**Kick-off: 24 V holding magnet, energise to release**

Builders of robot arms and parts feeders ask us for a small electric holding magnet to pick up steel parts. It must grip with no current, so that a power cut or emergency stop never drops the part, and let go while 24 V is applied. We plan 10,000 a year, built on our own lines among dozens of other sizes.

**Load**
- Rated pull 157 N at 20 °C on thick, flat, clean steel.
- Payload 5 kg, hung under a downward face, with the arm accelerating at up to 2 m/s² in any direction.
- Parts from 0.1 kg upwards must drop when released.

**Supply**
- One switched output of fixed polarity, regulated 24 V DC, fused at 1 A. Rating 18.6 W at 20 °C.
- The host times the pulses: 5 s at most, 10% duty.
- Two leads with bare ends for screw terminals up to 250 mm away. Either lead must stand a 20 N tug.

**Fit**
- The host holds it from behind with one central M6 screw, or two M4 screws opposite each other on a 26 mm circle. Screws enter 5 to 6.5 mm.
- Space: 45 mm diameter, 35 mm long. The leads and whatever protects them may leave this space at one side.
- Mass 270 g at most, since it comes off the arm's payload.

**Surroundings**
- -10 to 40 °C, IP54, oily workshop air.

**Cost**
- Factory cost €8 or less, with no more than €20,000 of new tooling for this size.

# The design

**What the magnet must do**

The payload weighs 49 N. With 2 m/s² upwards it pulls 5 × 11.8 = 59 N, and sideways it pushes 10 N, which only friction resists. The 157 N rating covers the hanging load 2.7 times. Release is the harder case: a 0.1 kg part weighs 1 N, so nearly all the face's flux must vanish.

**1. Grip without current: a permanent magnet and a cancelling coil**

A plain electromagnet drops its load in a power cut. A magnet that current switches between two stable states needs pulses of both polarities, and the host has one output of fixed polarity. I use a permanent magnet whose flux at the face is cancelled while the coil is on. Reversed leads would strengthen the grip, so the leads are coloured and red is plus.

**2. A pot 40 mm across and 30 mm long**

Flux leaves through a centre pole, crosses the work and returns through rim, wall and base. Filling the whole 45 × 35 mm space would scale the mass to about 350 g, over the limit. At 40 × 30 mm it is 238 g.

The pole is 18 mm across. Inside its edge chamfer it has 249 mm² of face, and the rim's flat has 227 mm². From F = Φ²/2μ₀ × (1/A₁ + 1/A₂), 157 N needs 0.87 T at the pole and 0.95 T at the rim. Mild steel S235 carries that well below saturation, so dearer magnet iron isn't justified by the pull. The 2.75 mm wall has 322 mm², more than the pole.

**3. The magnet at the back, held without a screw**

At the face, a brittle magnet would take the blows of the work. I put it between base and pole. A steel screw through it would bridge its two sides and shunt flux, so the pole is bonded.

The disc is N40H, 18 × 1.5 mm, with a 0.05 mm adhesive film on each side, held to thickness by glass beads. With 0.05 mm of contact gap at pole and rim, the simple circuit gives 1.27 × 1.5 / 1.715 = 1.1 T before leakage and losses in the steel. Allowing for those, I estimate 167 N. A thicker disc would demand more ampere-turns to cancel.

The pole's share of 157 N is about 75 N. Over the 235 mm² flat of its rear end, that is 0.32 MPa on the bond. A groove near the front also keys the pole in the resin.

**4. Wire diameter sets the release, turns set the power**

I estimate that 790 ampere-turns cancel the face's flux at 20 °C. At a fixed voltage, ampere-turns depend on wire section and mean turn, not on the number of turns. With 0.25 mm wire and a mean turn of 83 mm, 24 V gives 820. Wire of 0.28 mm would give about 1,030 and grip again in reverse.

The 18.6 W rating then asks for 31 ohms: 88 m, or 1,056 turns in 24 layers of 44. They fill a room 12.5 mm long and 6.3 mm deep.

Copper loses 0.39% a kelvin and the magnet about 0.12%, so they match at only one temperature. I set that close to the middle of the coil's range of -10 to 75 °C.

A pulse warms 39 g of copper by 18.6 / (39 × 0.385) = 1.2 K a second. At 10% duty, 1.9 W leaves 63 cm² of surface; at 10 W/m²K the body would rise about 30 K, less what the host's bracket carries off. I expect 75 °C in the coil and 65 °C in the magnet at 40 °C ambient. Class B insulation and the H-grade magnet allow for it.

**5. A base sized by screws, not flux**

At the pole's edge, 4.5 mm of base would match the pole's area. The threads need more: 7 mm of full thread, holes 10.5 mm deep for tap run-out, and 1 mm of steel left so that no screw reaches the magnet. The base is therefore 11.5 mm thick.

**6. One flat face from ordinary parts**

A small gap costs much pull: I estimate 101 N left after another 0.09 mm. Floor, films, magnet and pole scatter by up to 0.19 mm in height. Close-tolerance magnets and sorted poles would work against the €8 aim. Instead, rim and pole go in 0.25 mm too long and are ground together after potting. The resin lies 0.5 mm under the face and climbs to 0.1 mm under it at the steel edges, so steel always touches first.

**7. A bobbin that also leads the wires out**

A bobbin of PBT-GF30 V0 insulates the coil and centres the pole. Three pips on each flange centre it in the 34.5 mm bore with 0.2 mm of play. Behind its rear flange is a chamber 3 mm high, where each 1.5 mm lead turns round a guide to a splice in a cradle.

The winding's wire breaks near 0.049 mm² × 220 MPa = 11 N, so it must never feel a tug. Quick-setting epoxy beds 17 mm of each lead: π × 1.5 × 17 = 80 mm², or 80 N at only 1 MPa. Both leads leave through one 3.8 mm side hole, in a sleeve with a bead of sealant.

**Making the pieces**

- **Pot:** turned from bar in two chuckings, drilled, tapped, polished and nickel plated. A cold-forged cup would need tooling for this one size; bar suits 10,000 a year among dozens of sizes.
- **Centre pole:** turned and parted from bar, ends ground parallel, nickel plated. It is alike at both ends until the final grind, so it can't go in upside down.
- **Bobbin:** injection moulded, the only piece with a mould. Two slides form the winding room, which an axial pull can't release.
- **Bought:** magnet, wire, leads, tape, shrink tube, solder, adhesives, sealant, resin and twist tie.

**Assembly and service**

1. Wind and tape the coil. Solder and sleeve the splices, lay them in their cradles, and let the lead anchor set.
2. Feed the leads out through the side hole and keep them taut while the coil slides in. Fit the exit sleeve and seal it.
3. Check the magnet's polarity, then bond magnet and pole through the bobbin's bore with a non-magnetic jig.
4. Test hold and release, so that a reversed magnet is found before potting.
5. Pour the resin with the face up, and cure.
6. Grind rim and pole in one wet pass. Pulse the coil to shed swarf, and oil the bare face.
7. Test insulation and pull, then fold and tie the leads.

The potted unit can't be repaired. It is unscrewed from behind and replaced whole.

**Check against the brief**

| Target | Verdict |
|---|---|
| Grip without current | Met: the permanent magnet holds |
| 157 N at 20 °C | To be tested; estimate 167 N, falling to about 150 N with the magnet at 65 °C, and the ejector takes about 4 N off both |
| 5 kg in motion | Hanging to be tested; 59 N against about 150 - 4 = 146 N. Sideways missed until the host has edge stops: 10 N against as little as 0.1 × (146 - 59) = 8.7 N of friction on an oily face |
| Drop 0.1 kg | Missed at the temperature extremes, elsewhere to be tested; estimated least load 50 g with the coil at 20 to 55 °C, 0.2 kg at 75 °C, 0.5 kg at -10 °C |
| 24 V, 18.6 W, 1 A fuse | Met: 0.78 A at 20 °C, 0.88 A at -10 °C |
| 5 s pulses, 10% duty, -10 to 40 °C | Heating to be tested; release as above |
| 250 mm to terminals | Met: leads about 300 mm long, their bare ends stripped and twisted but not tinned, since solder would creep under a screw |
| 20 N tug | To be tested; 80 N estimated |
| Screws | Met: M6, and two M4 on 26 mm |
| 45 × 35 mm | Met: 30 mm long; the seal reaches 21.2 mm from the axis |
| 270 g | Met: 238 g |
| IP54 | To be tested |
| €8, €20,000 tooling | Not costed; pieces, line time and mould must be priced before release, with the ejector and thermal fuse; bar-turned steel, one mould, stock magnets and the shared grind serve it |

Three weak spots need a cure. In frost the coil overshoots, about 930 ampere-turns against 820 needed, and light work stays on. A non-magnetic spring ejector in the face must push with more than 4.9 - 1.0 = 3.9 N, which comes off the grip; its room between pole and rim has to be worked out, and its force proved by a release test at -10 °C. There is no thermal switch, so a coil left on will spoil the magnet; only the host's timer prevents it. A thermal fuse at the winding must cut the coil before the magnet weakens and drops its load; its rating and room have to be worked out. On an upright face, friction can't carry 5 kg, and under a downward one an oily part can slip sideways. Stops on the host's bracket must hold the part's edges.

**Still to be drawn**

The model below has none of these yet:

- Ejector and thermal fuse: no release without them.
- Edge stops: no release for 5 kg until the host has them.

design.py (build123d, millimetres) builds the pieces and their assembly, and ends with product, the parts list, where each made piece names the folder of its shop programs. Its other words: bodies: what moves as one, the first standing still; joins: how the copies of a body hold; joints: a tree, each at 0 in the pose drawn; cables: drawn only; order: each copy with the way it comes from, and how far; show: about six seconds of the product at work; stands: false if it is held, hung or bolted down; mounted: what a wall, door or bench holds; part_of: the larger machine; in_place: wound, tied or threaded where it sits; carries: the load of its use; yearly: how many are made in a year; spec: the ratings, loads, sizes and flows of such a product; drives: what moves each axis; tools: tool points with their payload; tolerances: datums, sizes and fits that matter, by piece.

FILE: design.py
"""Holding magnet P40/30S, 24 V: a permanent magnet grips, and current in the coil lets go.

Pieces are drawn about Z, which runs from the rear face to the pole face; the leads leave toward -X.
"""
from functools import cache
from math import cos, radians, sin, tan

from build123d import *


# Pot: outer pole and back iron
BODY_D, BODY_L, EDGE = 40, 30, 0.5
BORE_D, BORE_LEAD_IN = 34.5, 0.3
BASE_T, FLOOR_R = 11.5, 0.5
EXIT_D, EXIT_Z = 3.8, BASE_T + 2  # radial hole for both leads

# Working face: rim and pole are plated and potted this much too long, then ground in one pass, flat within 0.02.
# The stock takes up the scatter of floor, films, magnet and pole, 0.19 at most
FACE_STOCK = 0.25

# Mounting face: ISO 261 coarse threads, one M6 and two M4, blind so that no screw reaches the magnet
CENTRE_THREAD, CENTRE_PITCH = 6, 1
SIDE_THREAD, SIDE_PITCH, SIDE_PCD = 4, 0.7, 26
SIDE_HOLES = [(0, side * SIDE_PCD / 2) for side in (1, -1)]
HOLE_DEPTH, FULL_THREAD, SINK = 10.5, 7, 0.3  # the host's screws go in 5 to 6.5, with thread lock
TAP_LEAD = 2  # pitches of unfinished thread beyond the full one

# Centre leg: film, magnet, film and pole end in the plane of the rim
POLE_D, POLE_EDGE = 18, 0.1
MAGNET_T, MAGNET_EDGE = 1.5, 0.15  # N40H, magnetised along Z: 1 T in the pole, 167 N across a gap of 0.05
FILM_T = 0.05  # glass beads in the adhesive hold this against the magnet's pull
MAGNET_Z = BASE_T + FILM_T
POLE_Z = MAGNET_Z + MAGNET_T + FILM_T
POLE_L = BODY_L - POLE_Z
GROOVE_LAND, GROOVE_W, GROOVE_DEPTH = 1, 1.1, 0.4  # keys the pole in the resin

RED, BLACK = -1, 1  # the side of the exit on which each lead lies

# Bobbin, with heights from the pot's floor
BOBBIN_L, BARREL_D, FLANGE_D, FLANGE_T, ROOT_R = 17.5, 20.2, 34, 1, 0.3
BOBBIN_BORE, WAIST_Z, BOBBIN_LEAD_IN = 18.3, 9, 0.4  # 0.3 of play on magnet and pole
CHAMBER_H = 3  # room for leads and splices behind the rear flange
DRAFT, BORE_DRAFT, FLANGE_DRAFT = 1, 0.5, 0.5
WINDOW_Z0, WINDOW_Z1 = CHAMBER_H + FLANGE_T, BOBBIN_L - FLANGE_T
PIP_D, PIP_R, PIP_COUNT = BORE_D - 0.2, 5, 3  # centre the bobbin in the bore, with 0.2 of play
GATE_FLAT = 16.6  # keeps the gate's scar clear of the bore
NOTCH_R, NOTCH_COUNT, NOTCH_FLOOR = 2.5, 6, 16.6  # let resin down and air up
RIB_T, RIB_END, RIB_ANGLES = 1, 16, (-60, 0, 60)
FORK_W, FORK_FLARE = 3.9, 5  # takes the exit sleeve, which clocks the bobbin
CRADLE_W, CRADLE_L = 2.1, 6  # takes a sleeved splice
SLOT_W, SLOT_ANGLE, SLOT_FLOOR = 1, 70, {RED: 10.5, BLACK: 15.7}  # for the winding's start and finish

# Winding: 88 m, 31 ohm. At 24 V and 20 C it gives 820 ampere-turns where 790 cancel the flux at the face;
# warming weakens the coil more than the magnet, so the two match at about 37 C, the middle of their range
WIRE_D, LAYERS, TURNS_A_LAYER, WIRE_BEND = 0.25, 24, 44, 0.8
WINDING_D, TAPE_T = 32.8, 0.1
WRAP_R = WINDING_D / 2 + TAPE_T

# Splices, behind the rear flange
SOLDER_D, SOLDER_L, SPLICE_X, SPLICE_Y = 1.1, 4, -2, 13.2
SHRINK_T, SHRINK_L, SHRINK_GRIP, SHRINK_NECK = 0.15, 8, 2.5, 0.7

# Lead anchor: beds both leads and splices on the flange, so that no pull reaches the winding's wire.
# It begins behind the fork, where the leads must bend toward the hole as the coil goes in
ANCHOR_X, ANCHOR_W, ANCHOR_H = -13.5, CRADLE_W + RIB_T, 2.4

# Leads: 0.3 mm2 in PVC for 105 C, 300 long outside the pot, folded into a hank
LEAD_D, CORE_D, BARE_L = 1.5, 0.7, 5.5
LEAD_BEND, FORK_X = 5, -15.5
SLEEVE_T, SLEEVE_L, SLEEVE_BORE = 0.2, 8.5, 1.55
BEAD_D, BEAD_H, BEAD_R = 6, 1.2, 1  # sealant round the sleeve
HANK = {
    RED: [(-37.2, 23.7, 19.5), (-44, 24.5, 18.2), (-52.1, 22.4, 17.2), (-61.3, 17.6, 15.6),  # to the tie
          (-67.1, 14.7, 12.2), (-71.9, 13.3, 9.1), (-75.9, 10.6, 8.2), (-77.9, 7.2, 10.2), (-77.2, 5.2, 13.8),
          (-73.7, 6, 17.3), (-69.6, 9.1, 17.9), (-64.7, 11.8, 17.7), (-59.5, 14.3, 18.3),  # small far loop
          (-54.9, 18.2, 22.8), (-50.6, 21.4, 26.4), (-44.5, 22.8, 30.7), (-41.3, 27.2, 31.7), (-40.3, 30.9, 28.6),
          (-42.1, 31.4, 23.9), (-45.3, 29, 21.3), (-51.4, 21.6, 18.7), (-62.1, 15.2, 15.7),  # raised near loop
          (-63.8, 11.8, 12.4), (-68.2, 10.5, 7), (-73.6, 10.1, 4.2), (-79.8, 9.5, 5.4), (-83.2, 9.2, 9.8),
          (-82.1, 10.4, 15.5), (-76.9, 12.3, 18.3), (-69.3, 14.1, 19), (-60.3, 16.1, 19.4),  # large far loop
          (-54.8, 21.5, 22.1), (-51, 25.1, 23), (-46.4, 28.4, 23), (-40, 27.4, 23.2), (-38.1, 23.2, 23.3),
          (-41, 17.9, 23.6), (-50.3, 16.5, 20.4), (-59.5, 14, 16.6),  # flat near loop
          (-66.2, 10.4, 14.9), (-74.9, 3.7, 13.2), (-85.4, -2, 10.6)],  # free end
    BLACK: [(-33.8, 23.5, 21.6), (-40.6, 26.3, 19.2), (-54.2, 23.1, 18), (-61.2, 18.2, 17.3),  # to the tie
            (-69, 15, 13.4), (-74.2, 10.4, 12.4), (-80, 7.5, 10.3), (-81.5, 6.8, 6.9), (-80, 7.4, 2.6),
            (-74.9, 8.7, 0.8), (-68.7, 9, 4), (-63.3, 11.2, 9.8), (-60.3, 14.9, 15.4),
            (-52.5, 17.1, 17.5), (-42.5, 16.8, 21.2), (-39.2, 21.6, 21.7), (-40.5, 26, 21.1), (-46.5, 27.7, 17.2),
            (-52.8, 22.1, 15.5), (-60.7, 16.3, 14.8),  # lower near loop
            (-66.6, 12.8, 10.3), (-70.6, 9.7, 7.5), (-76.2, 6.4, 5.1), (-81.2, 4.2, 6.2), (-83.6, 3.8, 11),
            (-82.4, 6.2, 15.2), (-77.2, 9.6, 17.1), (-68.7, 12.2, 18.1), (-60.5, 15.5, 17.7),  # wide far loop
            (-54.3, 18.5, 20.6), (-46.8, 19.3, 23.6), (-39.3, 21.2, 25.3), (-37, 26, 23.8), (-38.7, 29.2, 21.5),
            (-44.1, 29.7, 19.3), (-52.9, 24.3, 19.6), (-61.2, 17.1, 18.5),  # upper near loop
            (-67, 13.1, 13.8), (-71.6, 8.1, 11.9), (-80.3, 2.2, 8.8)],  # free end
}
FREE_END_WAY = (-0.86, -0.44, -0.26)

# Twist tie, about the hank's own X
TIE_AT, TIE_TURN, TIE_RISE, TIE_ROLL = (-60.3, 16.1, 17), 22, 12, -20
TIE_BORE, TIE_W, TIE_T, TIE_WEB = 6.3, 2.2, 1.1, 0.6
TWIST_AT, TWIST_SWING, TWIST_L, TWIST_TURNS, STRAND_D = (0.4, -1.4, -3.6), -17, 8.5, 1.5, 1.6
TAIL_L, TAIL_DROOP = 9.5, 17

# Potting: sunk under the face, with a meniscus at pole and rim
RESIN_SINK, RESIN_EDGE_SINK, MENISCUS_W = 0.5, 0.1, 2
WIRE_PLAY = 0.05  # the resin wets and grips the wires; their ways are drawn this much wider

UP = (Align.CENTER, Align.CENTER, Align.MIN)
OUTWARD = (Align.MIN, Align.CENTER)
LYING = Location((0, BODY_L, BODY_D / 2), (90, 0, 0))
REAR = Plane(origin=(0, 0, 0), x_dir=(1, 0, 0), z_dir=(0, 0, -1))
EXIT = Plane(origin=(0, 0, EXIT_Z), x_dir=(0, 1, 0), z_dir=(-1, 0, 0))


def polar(r, angle, z):
    return Vector(r * cos(radians(angle)), r * sin(radians(angle)), z)


def circles(part):
    return part.edges().filter_by(GeomType.CIRCLE)


def tube_along(path, d):
    with BuildPart() as tube:
        with BuildSketch(Plane(path @ 0, z_dir=path % 0)):
            Circle(d / 2)
        sweep(path=path)
    return tube.part


def tap_depth(pitch):
    return FULL_THREAD + TAP_LEAD * pitch


def on_splice(side, x):
    return Plane(origin=(x, side * SPLICE_Y, EXIT_Z), x_dir=(0, 1, 0), z_dir=(1, 0, 0))


@cache
def lead_inside(side):
    """From the fork round the guide to the splice in its cradle."""
    with BuildLine() as run:
        turn = JernArc((FORK_X, side * LEAD_D / 2, EXIT_Z), (1, 0, 0), LEAD_BEND, side * 90)
        straight = Line(turn @ 1, (FORK_X + LEAD_BEND, side * (SPLICE_Y - LEAD_BEND), EXIT_Z))
        back = JernArc(straight @ 1, straight % 1, LEAD_BEND, -side * 90)
        Line(back @ 1, on_splice(side, SPLICE_X).origin)
    return run.wire()


@cache
def lead_outside(side):
    """From the end of the exit sleeve through the hank, in the product's frame."""
    start = (LYING * Pos(FORK_X - SLEEVE_L, side * LEAD_D / 2, EXIT_Z)).position
    return Spline(start, *HANK[side], tangents=[(-1, 0, 0), FREE_END_WAY], tangent_scalars=(1, 1))


@cache
def wire_end(side):
    """The winding's start (red) or finish (black), through its slot in the rear flange to the splice."""
    r, angle = SLOT_FLOOR[side] + SLOT_W / 2, side * SLOT_ANGLE
    corners = [polar(r, angle, BASE_T + WINDOW_Z0 + WIRE_D), polar(r, angle, EXIT_Z),
               on_splice(side, SPLICE_Y / tan(radians(SLOT_ANGLE))).origin, on_splice(side, SPLICE_X + SOLDER_L).origin]
    with BuildLine() as run:
        here = corners[0]
        for before, corner, after in zip(corners, corners[1:], corners[2:]):
            come, go = (corner - before).normalized(), (after - corner).normalized()
            cut = WIRE_BEND * tan(radians(come.get_angle(go) / 2))
            Line(here, corner - come * cut)
            here = TangentArc(corner - come * cut, corner + go * cut, tangent=come) @ 1
        Line(here, corners[-1])
    return run.wire()


def cup():
    with BuildPart() as blank:
        Cylinder(BODY_D / 2, BODY_L, align=UP)
        chamfer(circles(blank), EDGE)
        with Locations((0, 0, BODY_L)):
            Hole(BORE_D / 2, BODY_L - BASE_T)
        chamfer(circles(blank).group_by(Axis.Z)[-1].sort_by(SortBy.RADIUS)[0], BORE_LEAD_IN)
        fillet(circles(blank).filter_by_position(Axis.Z, BASE_T, BASE_T), FLOOR_R)
    return blank.part


@cache
def make_pot():
    blank = cup()
    with BuildPart() as pot:
        add(blank)
        for places, d, pitch in (([(0, 0)], CENTRE_THREAD, CENTRE_PITCH), (SIDE_HOLES, SIDE_THREAD, SIDE_PITCH)):
            with Locations(REAR), Locations(*places):
                Hole((d - pitch) / 2, HOLE_DEPTH)
                CounterSinkHole(d / 2, d / 2 + SINK, tap_depth(pitch), counter_sink_angle=90)
        with Locations(EXIT.offset(BODY_D / 2)):
            CounterSinkHole(EXIT_D / 2, EXIT_D / 2 + SINK, BODY_D - BORE_D, counter_sink_angle=90)
    return pot.part


@cache
def make_pole():
    """Alike at both ends until the face is ground: the front groove keys in the resin, the rear one traps spare adhesive."""
    with BuildPart() as pole:
        Cylinder(POLE_D / 2, POLE_L + FACE_STOCK, align=UP)
        chamfer(circles(pole), POLE_EDGE + FACE_STOCK)
        with BuildSketch(Plane.XY.offset(GROOVE_LAND + FACE_STOCK), Plane.XY.offset(POLE_L - GROOVE_LAND - GROOVE_W)):
            Circle(POLE_D)
            Circle(POLE_D / 2 - GROOVE_DEPTH, mode=Mode.SUBTRACT)
        extrude(amount=GROOVE_W, mode=Mode.SUBTRACT)
        split(bisect_by=Plane.XY.offset(POLE_L), keep=Keep.BOTTOM)
    return pole.part


def make_magnet():
    with BuildPart() as magnet:
        Cylinder(POLE_D / 2, MAGNET_T, align=UP)
        chamfer(circles(magnet), MAGNET_EDGE)
    return magnet.part


def make_adhesive_film():
    with BuildPart() as film:
        Cylinder(POLE_D / 2 - MAGNET_EDGE, FILM_T, align=UP)
    return film.part


def bore_r(z):
    """The bobbin's bore opens from its waist toward both ends."""
    return BOBBIN_BORE / 2 + abs(z - WAIST_Z) * tan(radians(BORE_DRAFT))


def taper_at(r):
    """The flanges thin toward their rims."""
    return (r - BARREL_D / 2) * tan(radians(FLANGE_DRAFT))


def flange_outline(rear):
    with BuildSketch() as outline:
        Circle(FLANGE_D / 2)
        with PolarLocations(PIP_D / 2 - PIP_R, PIP_COUNT, start_angle=180):
            Circle(PIP_R)
        with PolarLocations(NOTCH_FLOOR + NOTCH_R, NOTCH_COUNT, start_angle=180 / NOTCH_COUNT):
            Circle(NOTCH_R, mode=Mode.SUBTRACT)
        with Locations((GATE_FLAT, 0)):
            Rectangle(FLANGE_D, FLANGE_D, align=OUTWARD, mode=Mode.SUBTRACT)
        if rear:
            for side, floor in SLOT_FLOOR.items():
                with PolarLocations(floor, 1, start_angle=side * SLOT_ANGLE):
                    RectangleRounded(FLANGE_D / 2, SLOT_W, ROOT_R, align=OUTWARD, mode=Mode.SUBTRACT)
    return outline.sketch


def feet_outline():
    """Three ribs, two cradles, and two curved lead guides whose outer ends make the fork."""
    rib_root = (BOBBIN_BORE + BARREL_D) / 4
    bend_y = LEAD_D / 2 + LEAD_BEND
    guide_r = bend_y - FORK_W / 2 - RIB_T / 2
    with BuildSketch() as outline:
        for angle in RIB_ANGLES:
            with PolarLocations(rib_root, 1, start_angle=angle):
                Rectangle(RIB_END - rib_root, RIB_T, align=OUTWARD)
        for side in (RED, BLACK):
            sweep_angle = side * (90 + FORK_FLARE)
            SlotArc(CenterArc((FORK_X, side * bend_y), guide_r, -sweep_angle, sweep_angle, mode=Mode.PRIVATE), RIB_T)
            with Locations((SPLICE_X - SHRINK_GRIP, side * SPLICE_Y)), GridLocations(0, CRADLE_W + RIB_T, 1, 2):
                SlotOverall(CRADLE_L, RIB_T, align=OUTWARD)
    return outline.sketch


@cache
def make_bobbin():
    barrel, rim, mouth = BARREL_D / 2, BODY_D / 2, BOBBIN_L - BOBBIN_LEAD_IN
    foot = barrel - CHAMBER_H * tan(radians(BORE_DRAFT))
    rear, front, feet = flange_outline(rear=True), flange_outline(rear=False), feet_outline()
    with BuildPart() as bobbin:
        with BuildSketch():
            add(rear)
        with BuildSketch(Plane.XY.offset(BOBBIN_L / 2)):
            add(front)
        extrude(amount=BOBBIN_L / 2)
        with BuildSketch(Plane.XZ) as spool:
            Polygon((bore_r(0), 0), (foot, 0), (barrel, CHAMBER_H), (rim, CHAMBER_H), (rim, WINDOW_Z0 - taper_at(rim)),
                    (barrel, WINDOW_Z0), (barrel, WINDOW_Z1), (rim, WINDOW_Z1 + taper_at(rim)), (rim, BOBBIN_L),
                    (bore_r(mouth) + BOBBIN_LEAD_IN, BOBBIN_L), (bore_r(mouth), mouth), (bore_r(WAIST_Z), WAIST_Z), align=None)
            fillet(spool.vertices().filter_by_position(Axis.X, barrel, barrel).sort_by(Axis.Y)[1:], ROOT_R)
        revolve(axis=Axis.Z, mode=Mode.INTERSECT)
        with BuildSketch(Plane.XY.offset(CHAMBER_H)):
            add(feet)
        extrude(amount=-CHAMBER_H, taper=DRAFT)
        flange_back = bobbin.faces().filter_by(Plane.XY).filter_by_position(Axis.Z, CHAMBER_H - ROOT_R, CHAMBER_H + ROOT_R)[0]
        fillet([edge for wire in flange_back.inner_wires() for edge in wire.edges()], ROOT_R)
    return bobbin.part


def between_flanges(r0, r1):
    """Corners of a layer that fills the bobbin from flange to flange."""
    return [(r0, WINDOW_Z0 - taper_at(r0)), (r1, WINDOW_Z0 - taper_at(r1)), (r1, WINDOW_Z1 + taper_at(r1)), (r0, WINDOW_Z1 + taper_at(r0))]


def make_winding():
    with BuildPart() as winding:
        with BuildSketch(Plane.XZ) as section:
            Polygon(*between_flanges(BARREL_D / 2, WINDING_D / 2), align=None)
            fillet(section.vertices().group_by(Axis.X)[0], ROOT_R)
        revolve(axis=Axis.Z)
    return winding.part


def make_coil_wrap():
    with BuildPart() as wrap:
        with BuildSketch(Plane.XZ):
            Polygon(*between_flanges(WINDING_D / 2, WRAP_R), align=None)
        revolve(axis=Axis.Z)
    return wrap.part


def make_splice():
    with BuildPart() as splice:
        Cylinder(SOLDER_D / 2, SOLDER_L, align=UP)
        fillet(circles(splice), (SOLDER_D - CORE_D) / 2)
    return splice.part


def shrunk_over_splice(grow):
    """Radius and height where a sleeve lies on lead and solder."""
    on_lead, on_solder = LEAD_D / 2 + grow, SOLDER_D / 2 + grow
    return [(on_lead, 0), (on_lead, SHRINK_GRIP), (on_solder, SHRINK_GRIP + SHRINK_NECK), (on_solder, SHRINK_L)]


def make_splice_sleeve():
    with BuildPart() as sleeve:
        with BuildSketch(Plane.XZ):
            Polygon(*reversed(shrunk_over_splice(0)), *shrunk_over_splice(SHRINK_T), align=None)
        revolve(axis=Axis.Z)
    return sleeve.part


def splice_room():
    with BuildPart() as room:
        with BuildSketch(Plane.XZ):
            Polygon((0, SHRINK_L), (0, 0), *shrunk_over_splice(SHRINK_T), align=None)
        revolve(axis=Axis.Z)
    return room.part


def wire_ways():
    return [tube_along(path(side), d + 2 * WIRE_PLAY) for side in (RED, BLACK) for path, d in ((lead_inside, LEAD_D), (wire_end, WIRE_D))]


def anchor_bead():
    """One bead along both leads, from behind the fork to the far ends of the splices."""
    runs = [Pos(Z=-EXIT_Z) * lead_inside(side) for side in (RED, BLACK)]
    with BuildPart() as bead:
        with BuildSketch(Plane.XY.offset(BASE_T + CHAMBER_H)):
            trace(runs, ANCHOR_W)
            with Locations((SPLICE_X, 0)), GridLocations(0, 2 * SPLICE_Y, 1, 2):
                Rectangle(SHRINK_L - SHRINK_GRIP, ANCHOR_W, align=OUTWARD)
            with Locations((ANCHOR_X, 0)):  # fills the wedge between the leads and the barrel
                Rectangle(-ANCHOR_X - (BOBBIN_BORE + BARREL_D) / 4, 2 * ANCHOR_W, align=OUTWARD)
            split(bisect_by=Plane.YZ.offset(ANCHOR_X))
        extrude(amount=-ANCHOR_H)
    return bead.part


def make_lead_anchor():
    bead = anchor_bead()
    bedded = [Pos(Z=BASE_T) * make_bobbin(), *wire_ways(),
              *[on_splice(side, SPLICE_X - SHRINK_GRIP).location * splice_room() for side in (RED, BLACK)]]
    with BuildPart() as anchor:
        add(bead)
        for solid in bedded:
            add(solid, mode=Mode.SUBTRACT)
    return anchor.part


def sleeve_outline():
    with BuildSketch() as outline:
        SlotCenterToCenter(LEAD_D, LEAD_D + 2 * SLEEVE_T)
    return outline.sketch


def make_exit_sleeve():
    outline = sleeve_outline()
    with BuildPart() as sleeve:
        with BuildSketch():
            add(outline)
            # It is shrunk onto sealant, which shuts both gaps between the leads and is drawn as part of it
            with GridLocations(LEAD_D, 0, 2, 1):
                Circle(SLEEVE_BORE / 2, mode=Mode.SUBTRACT)
        extrude(amount=SLEEVE_L)
    return sleeve.part


def make_hole_seal():
    pot, sleeve = make_pot(), sleeve_outline()
    with BuildPart() as seal:
        with BuildSketch(EXIT.offset(BORE_D / 2)):
            Circle(BEAD_D / 2)
        extrude(amount=(BODY_D - BORE_D) / 2 + BEAD_H)
        fillet(seal.faces().sort_by(Axis.X)[0].edges(), BEAD_R)
        add(pot, mode=Mode.SUBTRACT)
        with BuildSketch(EXIT):
            add(sleeve)
        extrude(amount=BODY_D, mode=Mode.SUBTRACT)
    return seal.part


def make_potting():
    """Fills the bore from the floor to just under the face, round all that lies in it."""
    inner, outer = POLE_D / 2 - POLE_EDGE + RESIN_EDGE_SINK, BORE_D / 2 + BORE_LEAD_IN - RESIN_EDGE_SINK
    edge, level = BODY_L - RESIN_EDGE_SINK, BODY_L - RESIN_SINK
    groove = BODY_L - GROOVE_LAND - GROOVE_W
    barrel = (bore_r(0) + BARREL_D / 2) / 2
    solids = [cup(), Pos(Z=POLE_Z) * make_pole(), Pos(Z=BASE_T) * make_bobbin(), anchor_bead()]
    sleeve, ways = sleeve_outline(), wire_ways()
    with BuildPart() as potting:
        with BuildSketch(Plane.XZ):
            with BuildLine():
                TangentArc((inner + MENISCUS_W, level), (inner, edge), tangent=(-1, 0))
                Line((inner + MENISCUS_W, level), (outer - MENISCUS_W, level))
                TangentArc((outer - MENISCUS_W, level), (outer, edge), tangent=(1, 0))
                Polyline((outer, edge), (outer, BASE_T), (barrel, BASE_T), (barrel, groove),
                         (POLE_D / 2 - GROOVE_DEPTH, groove), (POLE_D / 2 - GROOVE_DEPTH, edge), (inner, edge))
            make_face()
        revolve(axis=Axis.Z)
        for solid in solids:
            add(solid, mode=Mode.SUBTRACT)
        with BuildSketch(Plane.XZ.shift_origin((0, 0, BASE_T))):
            Polygon(*between_flanges(BARREL_D / 2, WRAP_R), align=None)
        revolve(axis=Axis.Z, mode=Mode.SUBTRACT)
        with BuildSketch(EXIT.offset(-FORK_X - WIRE_PLAY)):
            add(sleeve)
        extrude(amount=SLEEVE_L, mode=Mode.SUBTRACT)
        for way in ways:
            add(way, mode=Mode.SUBTRACT)
    return potting.part


def make_bare_end():
    with BuildPart() as end:
        Cylinder(CORE_D / 2, BARE_L, align=UP)
        fillet(end.edges().sort_by(Axis.Z)[-1], CORE_D / 3)
    return end.part


def make_twist_tie():
    """One turn round the hank, a twist, and a flat tail."""
    twist = Plane(Pos(TWIST_AT) * Rot(Z=TWIST_SWING) * Plane.YZ.location)
    tail = Plane(twist.offset(TWIST_L - TIE_T).location * Rot(X=TAIL_DROOP))
    with BuildSketch() as strands:
        with Locations((0, TIE_T / 2), (0, -TIE_T / 2)):
            Circle(STRAND_D / 2)
    with BuildPart() as tie:
        with BuildSketch():
            with Locations((0, (TIE_BORE + TIE_T) / 2)):
                SlotOverall(TIE_W, TIE_T)
        revolve(axis=Axis.X)
        add(Solid.extrude_linear_with_rotation(twist * strands.face(), twist.origin, twist.z_dir * TWIST_L, 360 * TWIST_TURNS))
        with BuildSketch(tail):
            RectangleRounded(TIE_WEB, TIE_W, TIE_WEB / 3)
            Circle(TIE_T / 2)
        extrude(amount=TAIL_L)
    return tie.part


def on_axis(z):
    return LYING * Pos(Z=z)


def stations(path, step):
    """Points at even steps along a path, for a cable."""
    count = round(path.length / step)
    return [["magnet", list(path @ (k / count))] for k in range(count + 1)]


def lead(side, finish):
    return {"d": LEAD_D, "finish": finish,
            "through": stations(LYING * lead_inside(side), 1.5)[::-1] + stations(lead_outside(side), 2)}


if __name__ == "__main__":
    film, splice, splice_sleeve, bare_end = make_adhesive_film(), make_splice(), make_splice_sleeve(), make_bare_end()
    tie_place = Pos(TIE_AT) * Rot(Z=TIE_TURN) * Rot(Y=-TIE_RISE) * Rot(X=TIE_ROLL)
    assembly = Compound(children=[
        on_axis(0) * make_pot(),  # Pot-1
        on_axis(BASE_T) * film,  # Adhesive film-1
        on_axis(MAGNET_Z) * make_magnet(),  # Magnet-1
        on_axis(MAGNET_Z + MAGNET_T) * film,  # Adhesive film-2
        on_axis(POLE_Z) * make_pole(),  # Centre pole-1
        on_axis(BASE_T) * make_bobbin(),  # Bobbin-1
        on_axis(BASE_T) * make_winding(),  # Winding-1
        on_axis(BASE_T) * make_coil_wrap(),  # Coil wrap-1
        *[LYING * on_splice(side, SPLICE_X).location * splice for side in (RED, BLACK)],  # Splice
        *[LYING * on_splice(side, SPLICE_X - SHRINK_GRIP).location * splice_sleeve for side in (RED, BLACK)],  # Splice sleeve
        on_axis(0) * make_lead_anchor(),  # Lead anchor-1
        LYING * EXIT.offset(-FORK_X).location * make_exit_sleeve(),  # Exit sleeve-1
        on_axis(0) * make_hole_seal(),  # Hole seal-1
        on_axis(0) * make_potting(),  # Potting-1
        *[Plane(HANK[side][-1], z_dir=FREE_END_WAY).location * bare_end for side in (RED, BLACK)],  # Bare end
        tie_place * make_twist_tie(),  # Twist tie-1
    ])

FACE_WAY, REAR_WAY, EXIT_WAY = [0, -1, 0], [0, 1, 0], [-1, 0, 0]
SHRINK_TUBE = "ultra-thin-wall heat-shrink tube"
product = {
    "name": "Holding electromagnet P40/30S, 24 V, energise to release",
    "yearly": 10000,
    "part_of": "robot arm or parts feeder",
    "stands": False,
    "mounted": ["Pot-1"],
    "pieces": {
        "Pot": {"folder": "pot", "material": "mild steel S235", "finish": "#d2d5d8 bright nickel"},
        "Centre pole": {"folder": "centre_pole", "material": "mild steel S235", "finish": "#c8c9cb nickel"},
        "Bobbin": {"folder": "bobbin", "material": "PBT-GF30 V0", "finish": "white plastic"},
        "Magnet": {"bought": f"neodymium disc magnet N40H {POLE_D} x {MAGNET_T}, axial, Ni-Cu-Ni",
                   "material": "NdFeB", "finish": "nickel", "grams": 2.9},
        "Adhesive film": {"bought": f"epoxy resin adhesive with {FILM_T} mm glass spacer beads",
                          "material": "epoxy", "finish": "amber plastic", "grams": 0.02},
        "Winding": {"bought": f"enamelled copper wire {WIRE_D} mm class B, {LAYERS * TURNS_A_LAYER} turns: coil 24 V 18.6 W",
                    "material": "copper", "finish": "copper", "grams": 39},
        "Coil wrap": {"bought": "polyester coil tape class B 13 wide, 2 layers", "material": "PET", "finish": "yellow plastic", "grams": 0.2},
        "Splice": {"bought": "solder Sn99Cu1 on the twisted wire ends", "material": "tin", "finish": "tin", "grams": 0.03},
        "Splice sleeve": {"bought": f"{SHRINK_TUBE} 2.0/1.0", "material": "polyolefin", "finish": "blue plastic", "grams": 0.01},
        "Lead anchor": {"bought": "quick-setting epoxy resin adhesive, non-sag", "material": "epoxy", "finish": "amber plastic", "grams": 0.3},
        "Exit sleeve": {"bought": f"{SHRINK_TUBE} 3.0/1.5", "material": "polyolefin", "finish": "black rubber", "grams": 0.03},
        "Hole seal": {"bought": "black polyurethane sealant", "material": "polyurethane", "finish": "black rubber", "grams": 0.04},
        "Potting": {"bought": "two-part epoxy potting resin, black, class B", "material": "epoxy", "finish": "#161616 plastic", "grams": 4.3},
        "Bare end": {"bought": "lead wire 0.3 mm2, its end stripped and twisted, not tinned", "material": "copper", "finish": "copper", "grams": 0.02},
        "Twist tie": {"bought": "PVC-covered wire twist tie", "material": "PVC", "finish": "black plastic", "grams": 0.2},
    },
    "bodies": {"magnet": []},
    "joins": [
        ["Adhesive film-1", "Pot-1", "glue"], ["Adhesive film-1", "Magnet-1", "glue"],
        ["Adhesive film-2", "Magnet-1", "glue"], ["Adhesive film-2", "Centre pole-1", "glue"],
        ["Winding-1", "Bobbin-1", "linked"], ["Coil wrap-1", "Winding-1", "glue"],
        ["Splice sleeve-1", "Splice-1", "crimp"], ["Splice sleeve-2", "Splice-2", "crimp"],  # shrunk on by heat
        *[["Lead anchor-1", copy, "glue"] for copy in ("Bobbin-1", "Splice sleeve-1", "Splice sleeve-2")],
        ["Hole seal-1", "Pot-1", "glue"], ["Hole seal-1", "Exit sleeve-1", "glue"],
        *[["Potting-1", copy, "glue"] for copy in
          ("Pot-1", "Centre pole-1", "Bobbin-1", "Coil wrap-1", "Lead anchor-1", "Exit sleeve-1")],
    ],
    # Nothing moves: the host brings the face to the work, and the field does the gripping
    "joints": [],
    "drives": [],
    # The payload hangs from the face, on thick, flat, clean steel; along the face, friction holds only about 30 N.
    # Least load that drops at 24 V: 50 g with the coil at 20 to 55 C, 0.2 kg at 75 C (full duty in 40 C), 0.5 kg at -10 C
    "tools": [{"on": "Centre pole-1", "at": [0, 0, BODY_D / 2], "payload_kg": 5}],
    # One rail: 24 V DC, regulated, 0.78 A, from a switched output of the host, in pulses of 5 s at most and 10% duty.
    # One load: red lead (plus), Splice-1, the winding's start, Winding-1, its finish, Splice-2, black lead (minus).
    # The host has the fuse (1 A, against a short), the pulse timer (against overheating) and the suppressor diode;
    # its stop button cuts the coil, and the work stays held.
    "cables": [
        lead(RED, "#d0334a plastic"),
        lead(BLACK, "#141414 plastic"),
        *[{"d": WIRE_D, "finish": "copper", "through": stations(LYING * wire_end(side), 0.5)} for side in (RED, BLACK)],
    ],
    "order": [
        {"put": ["Pot-1"]},
        {"group": "coil", "steps": [
            {"put": ["Bobbin-1"]},
            {"put": ["Winding-1"], "in_place": "wound"},
            {"put": ["Coil wrap-1"], "in_place": "wound"},
            # Lead and wire end are twisted and soldered, and the sleeve is shrunk on; both are put as finished
            {"group": "red splice", "steps": [{"put": ["Splice-1"]}, {"put": ["Splice sleeve-1"], "from": [1, 0, 0], "travel": SHRINK_L}]},
            {"group": "black splice", "steps": [{"put": ["Splice-2"]}, {"put": ["Splice sleeve-2"], "from": [1, 0, 0], "travel": SHRINK_L}]},
            {"put": ["@red splice"], "from": REAR_WAY, "travel": CHAMBER_H},
            {"put": ["@black splice"], "from": REAR_WAY, "travel": CHAMBER_H},
            {"put": ["Lead anchor-1"], "in_place": "poured"}]},  # sets before the coil is moved
        # The leads are fed out through the side hole first, and kept taut as the coil goes in: they run from the fork
        # straight down the wall to the hole, clear of the feet, and the anchor takes the pull
        {"put": ["@coil"], "from": FACE_WAY, "travel": BODY_L},
        {"put": ["Exit sleeve-1"], "from": EXIT_WAY, "travel": SLEEVE_L},  # threaded over the leads and shrunk first
        {"put": ["Hole seal-1"], "in_place": "poured"},
        {"put": ["Adhesive film-1"], "in_place": "poured"},
        {"put": ["Magnet-1"], "from": FACE_WAY, "travel": BODY_L},  # its polarity checked, and let down by a non-magnetic jig
        {"put": ["Adhesive film-2"], "in_place": "poured"},
        {"put": ["Centre pole-1"], "from": FACE_WAY, "travel": BODY_L},
        {"put": ["Potting-1"], "in_place": "poured"},
        # Once it has cured, the unit stands on its rear face, and rim and pole are ground together, wet, and oiled
        {"put": ["Bare end-1", "Bare end-2"], "from": list(FREE_END_WAY), "travel": BARE_L},
        {"put": ["Twist tie-1"], "in_place": "tied"},
    ],
    "show": [{"light": False, "seconds": 2}, {"light": True, "seconds": 2}, {"light": False, "seconds": 2}],
    "carries": [{"on": ["Centre pole-1", "Pot-1"], "newtons": 157, "way": FACE_WAY}],
    # The pole's face takes its height and finish from the rim's, in the one pass over the potted unit; no band sets a step between them
    "tolerances": {
        "Pot": {"general": "ISO 2768-mK", "datums": [[POLE_D / 2, 0, 0], [BORE_D / 2, 0, (BASE_T + BODY_L) / 2]],
                "features": [{"at": [POLE_D / 4, 0, BASE_T], "place": 0.05},
                             {"at": [(BODY_D + BORE_D) / 4, 0, BODY_L], "place": 0.05, "ra": 0.8},
                             {"at": [BORE_D / 2, 0, (BASE_T + BODY_L) / 2], "size": "H9"}]},
        "Centre pole": {"general": "ISO 2768-mK", "datums": [[POLE_D / 4, 0, 0], [POLE_D / 2, 0, POLE_L / 2]],
                        "features": [{"at": [POLE_D / 2, 0, POLE_L / 2], "size": "h9"}]},
    },
    "spec": {"grams": 238, "volts": 24, "watts": 18.6, "ip": 54, "celsius": [-10, 40],
             "mates": [["Pot-1", f"M{CENTRE_THREAD}"], ["Pot-1", f"M{SIDE_THREAD}"], ["Pot-1", f"holes {SIDE_PCD}"]]},
}
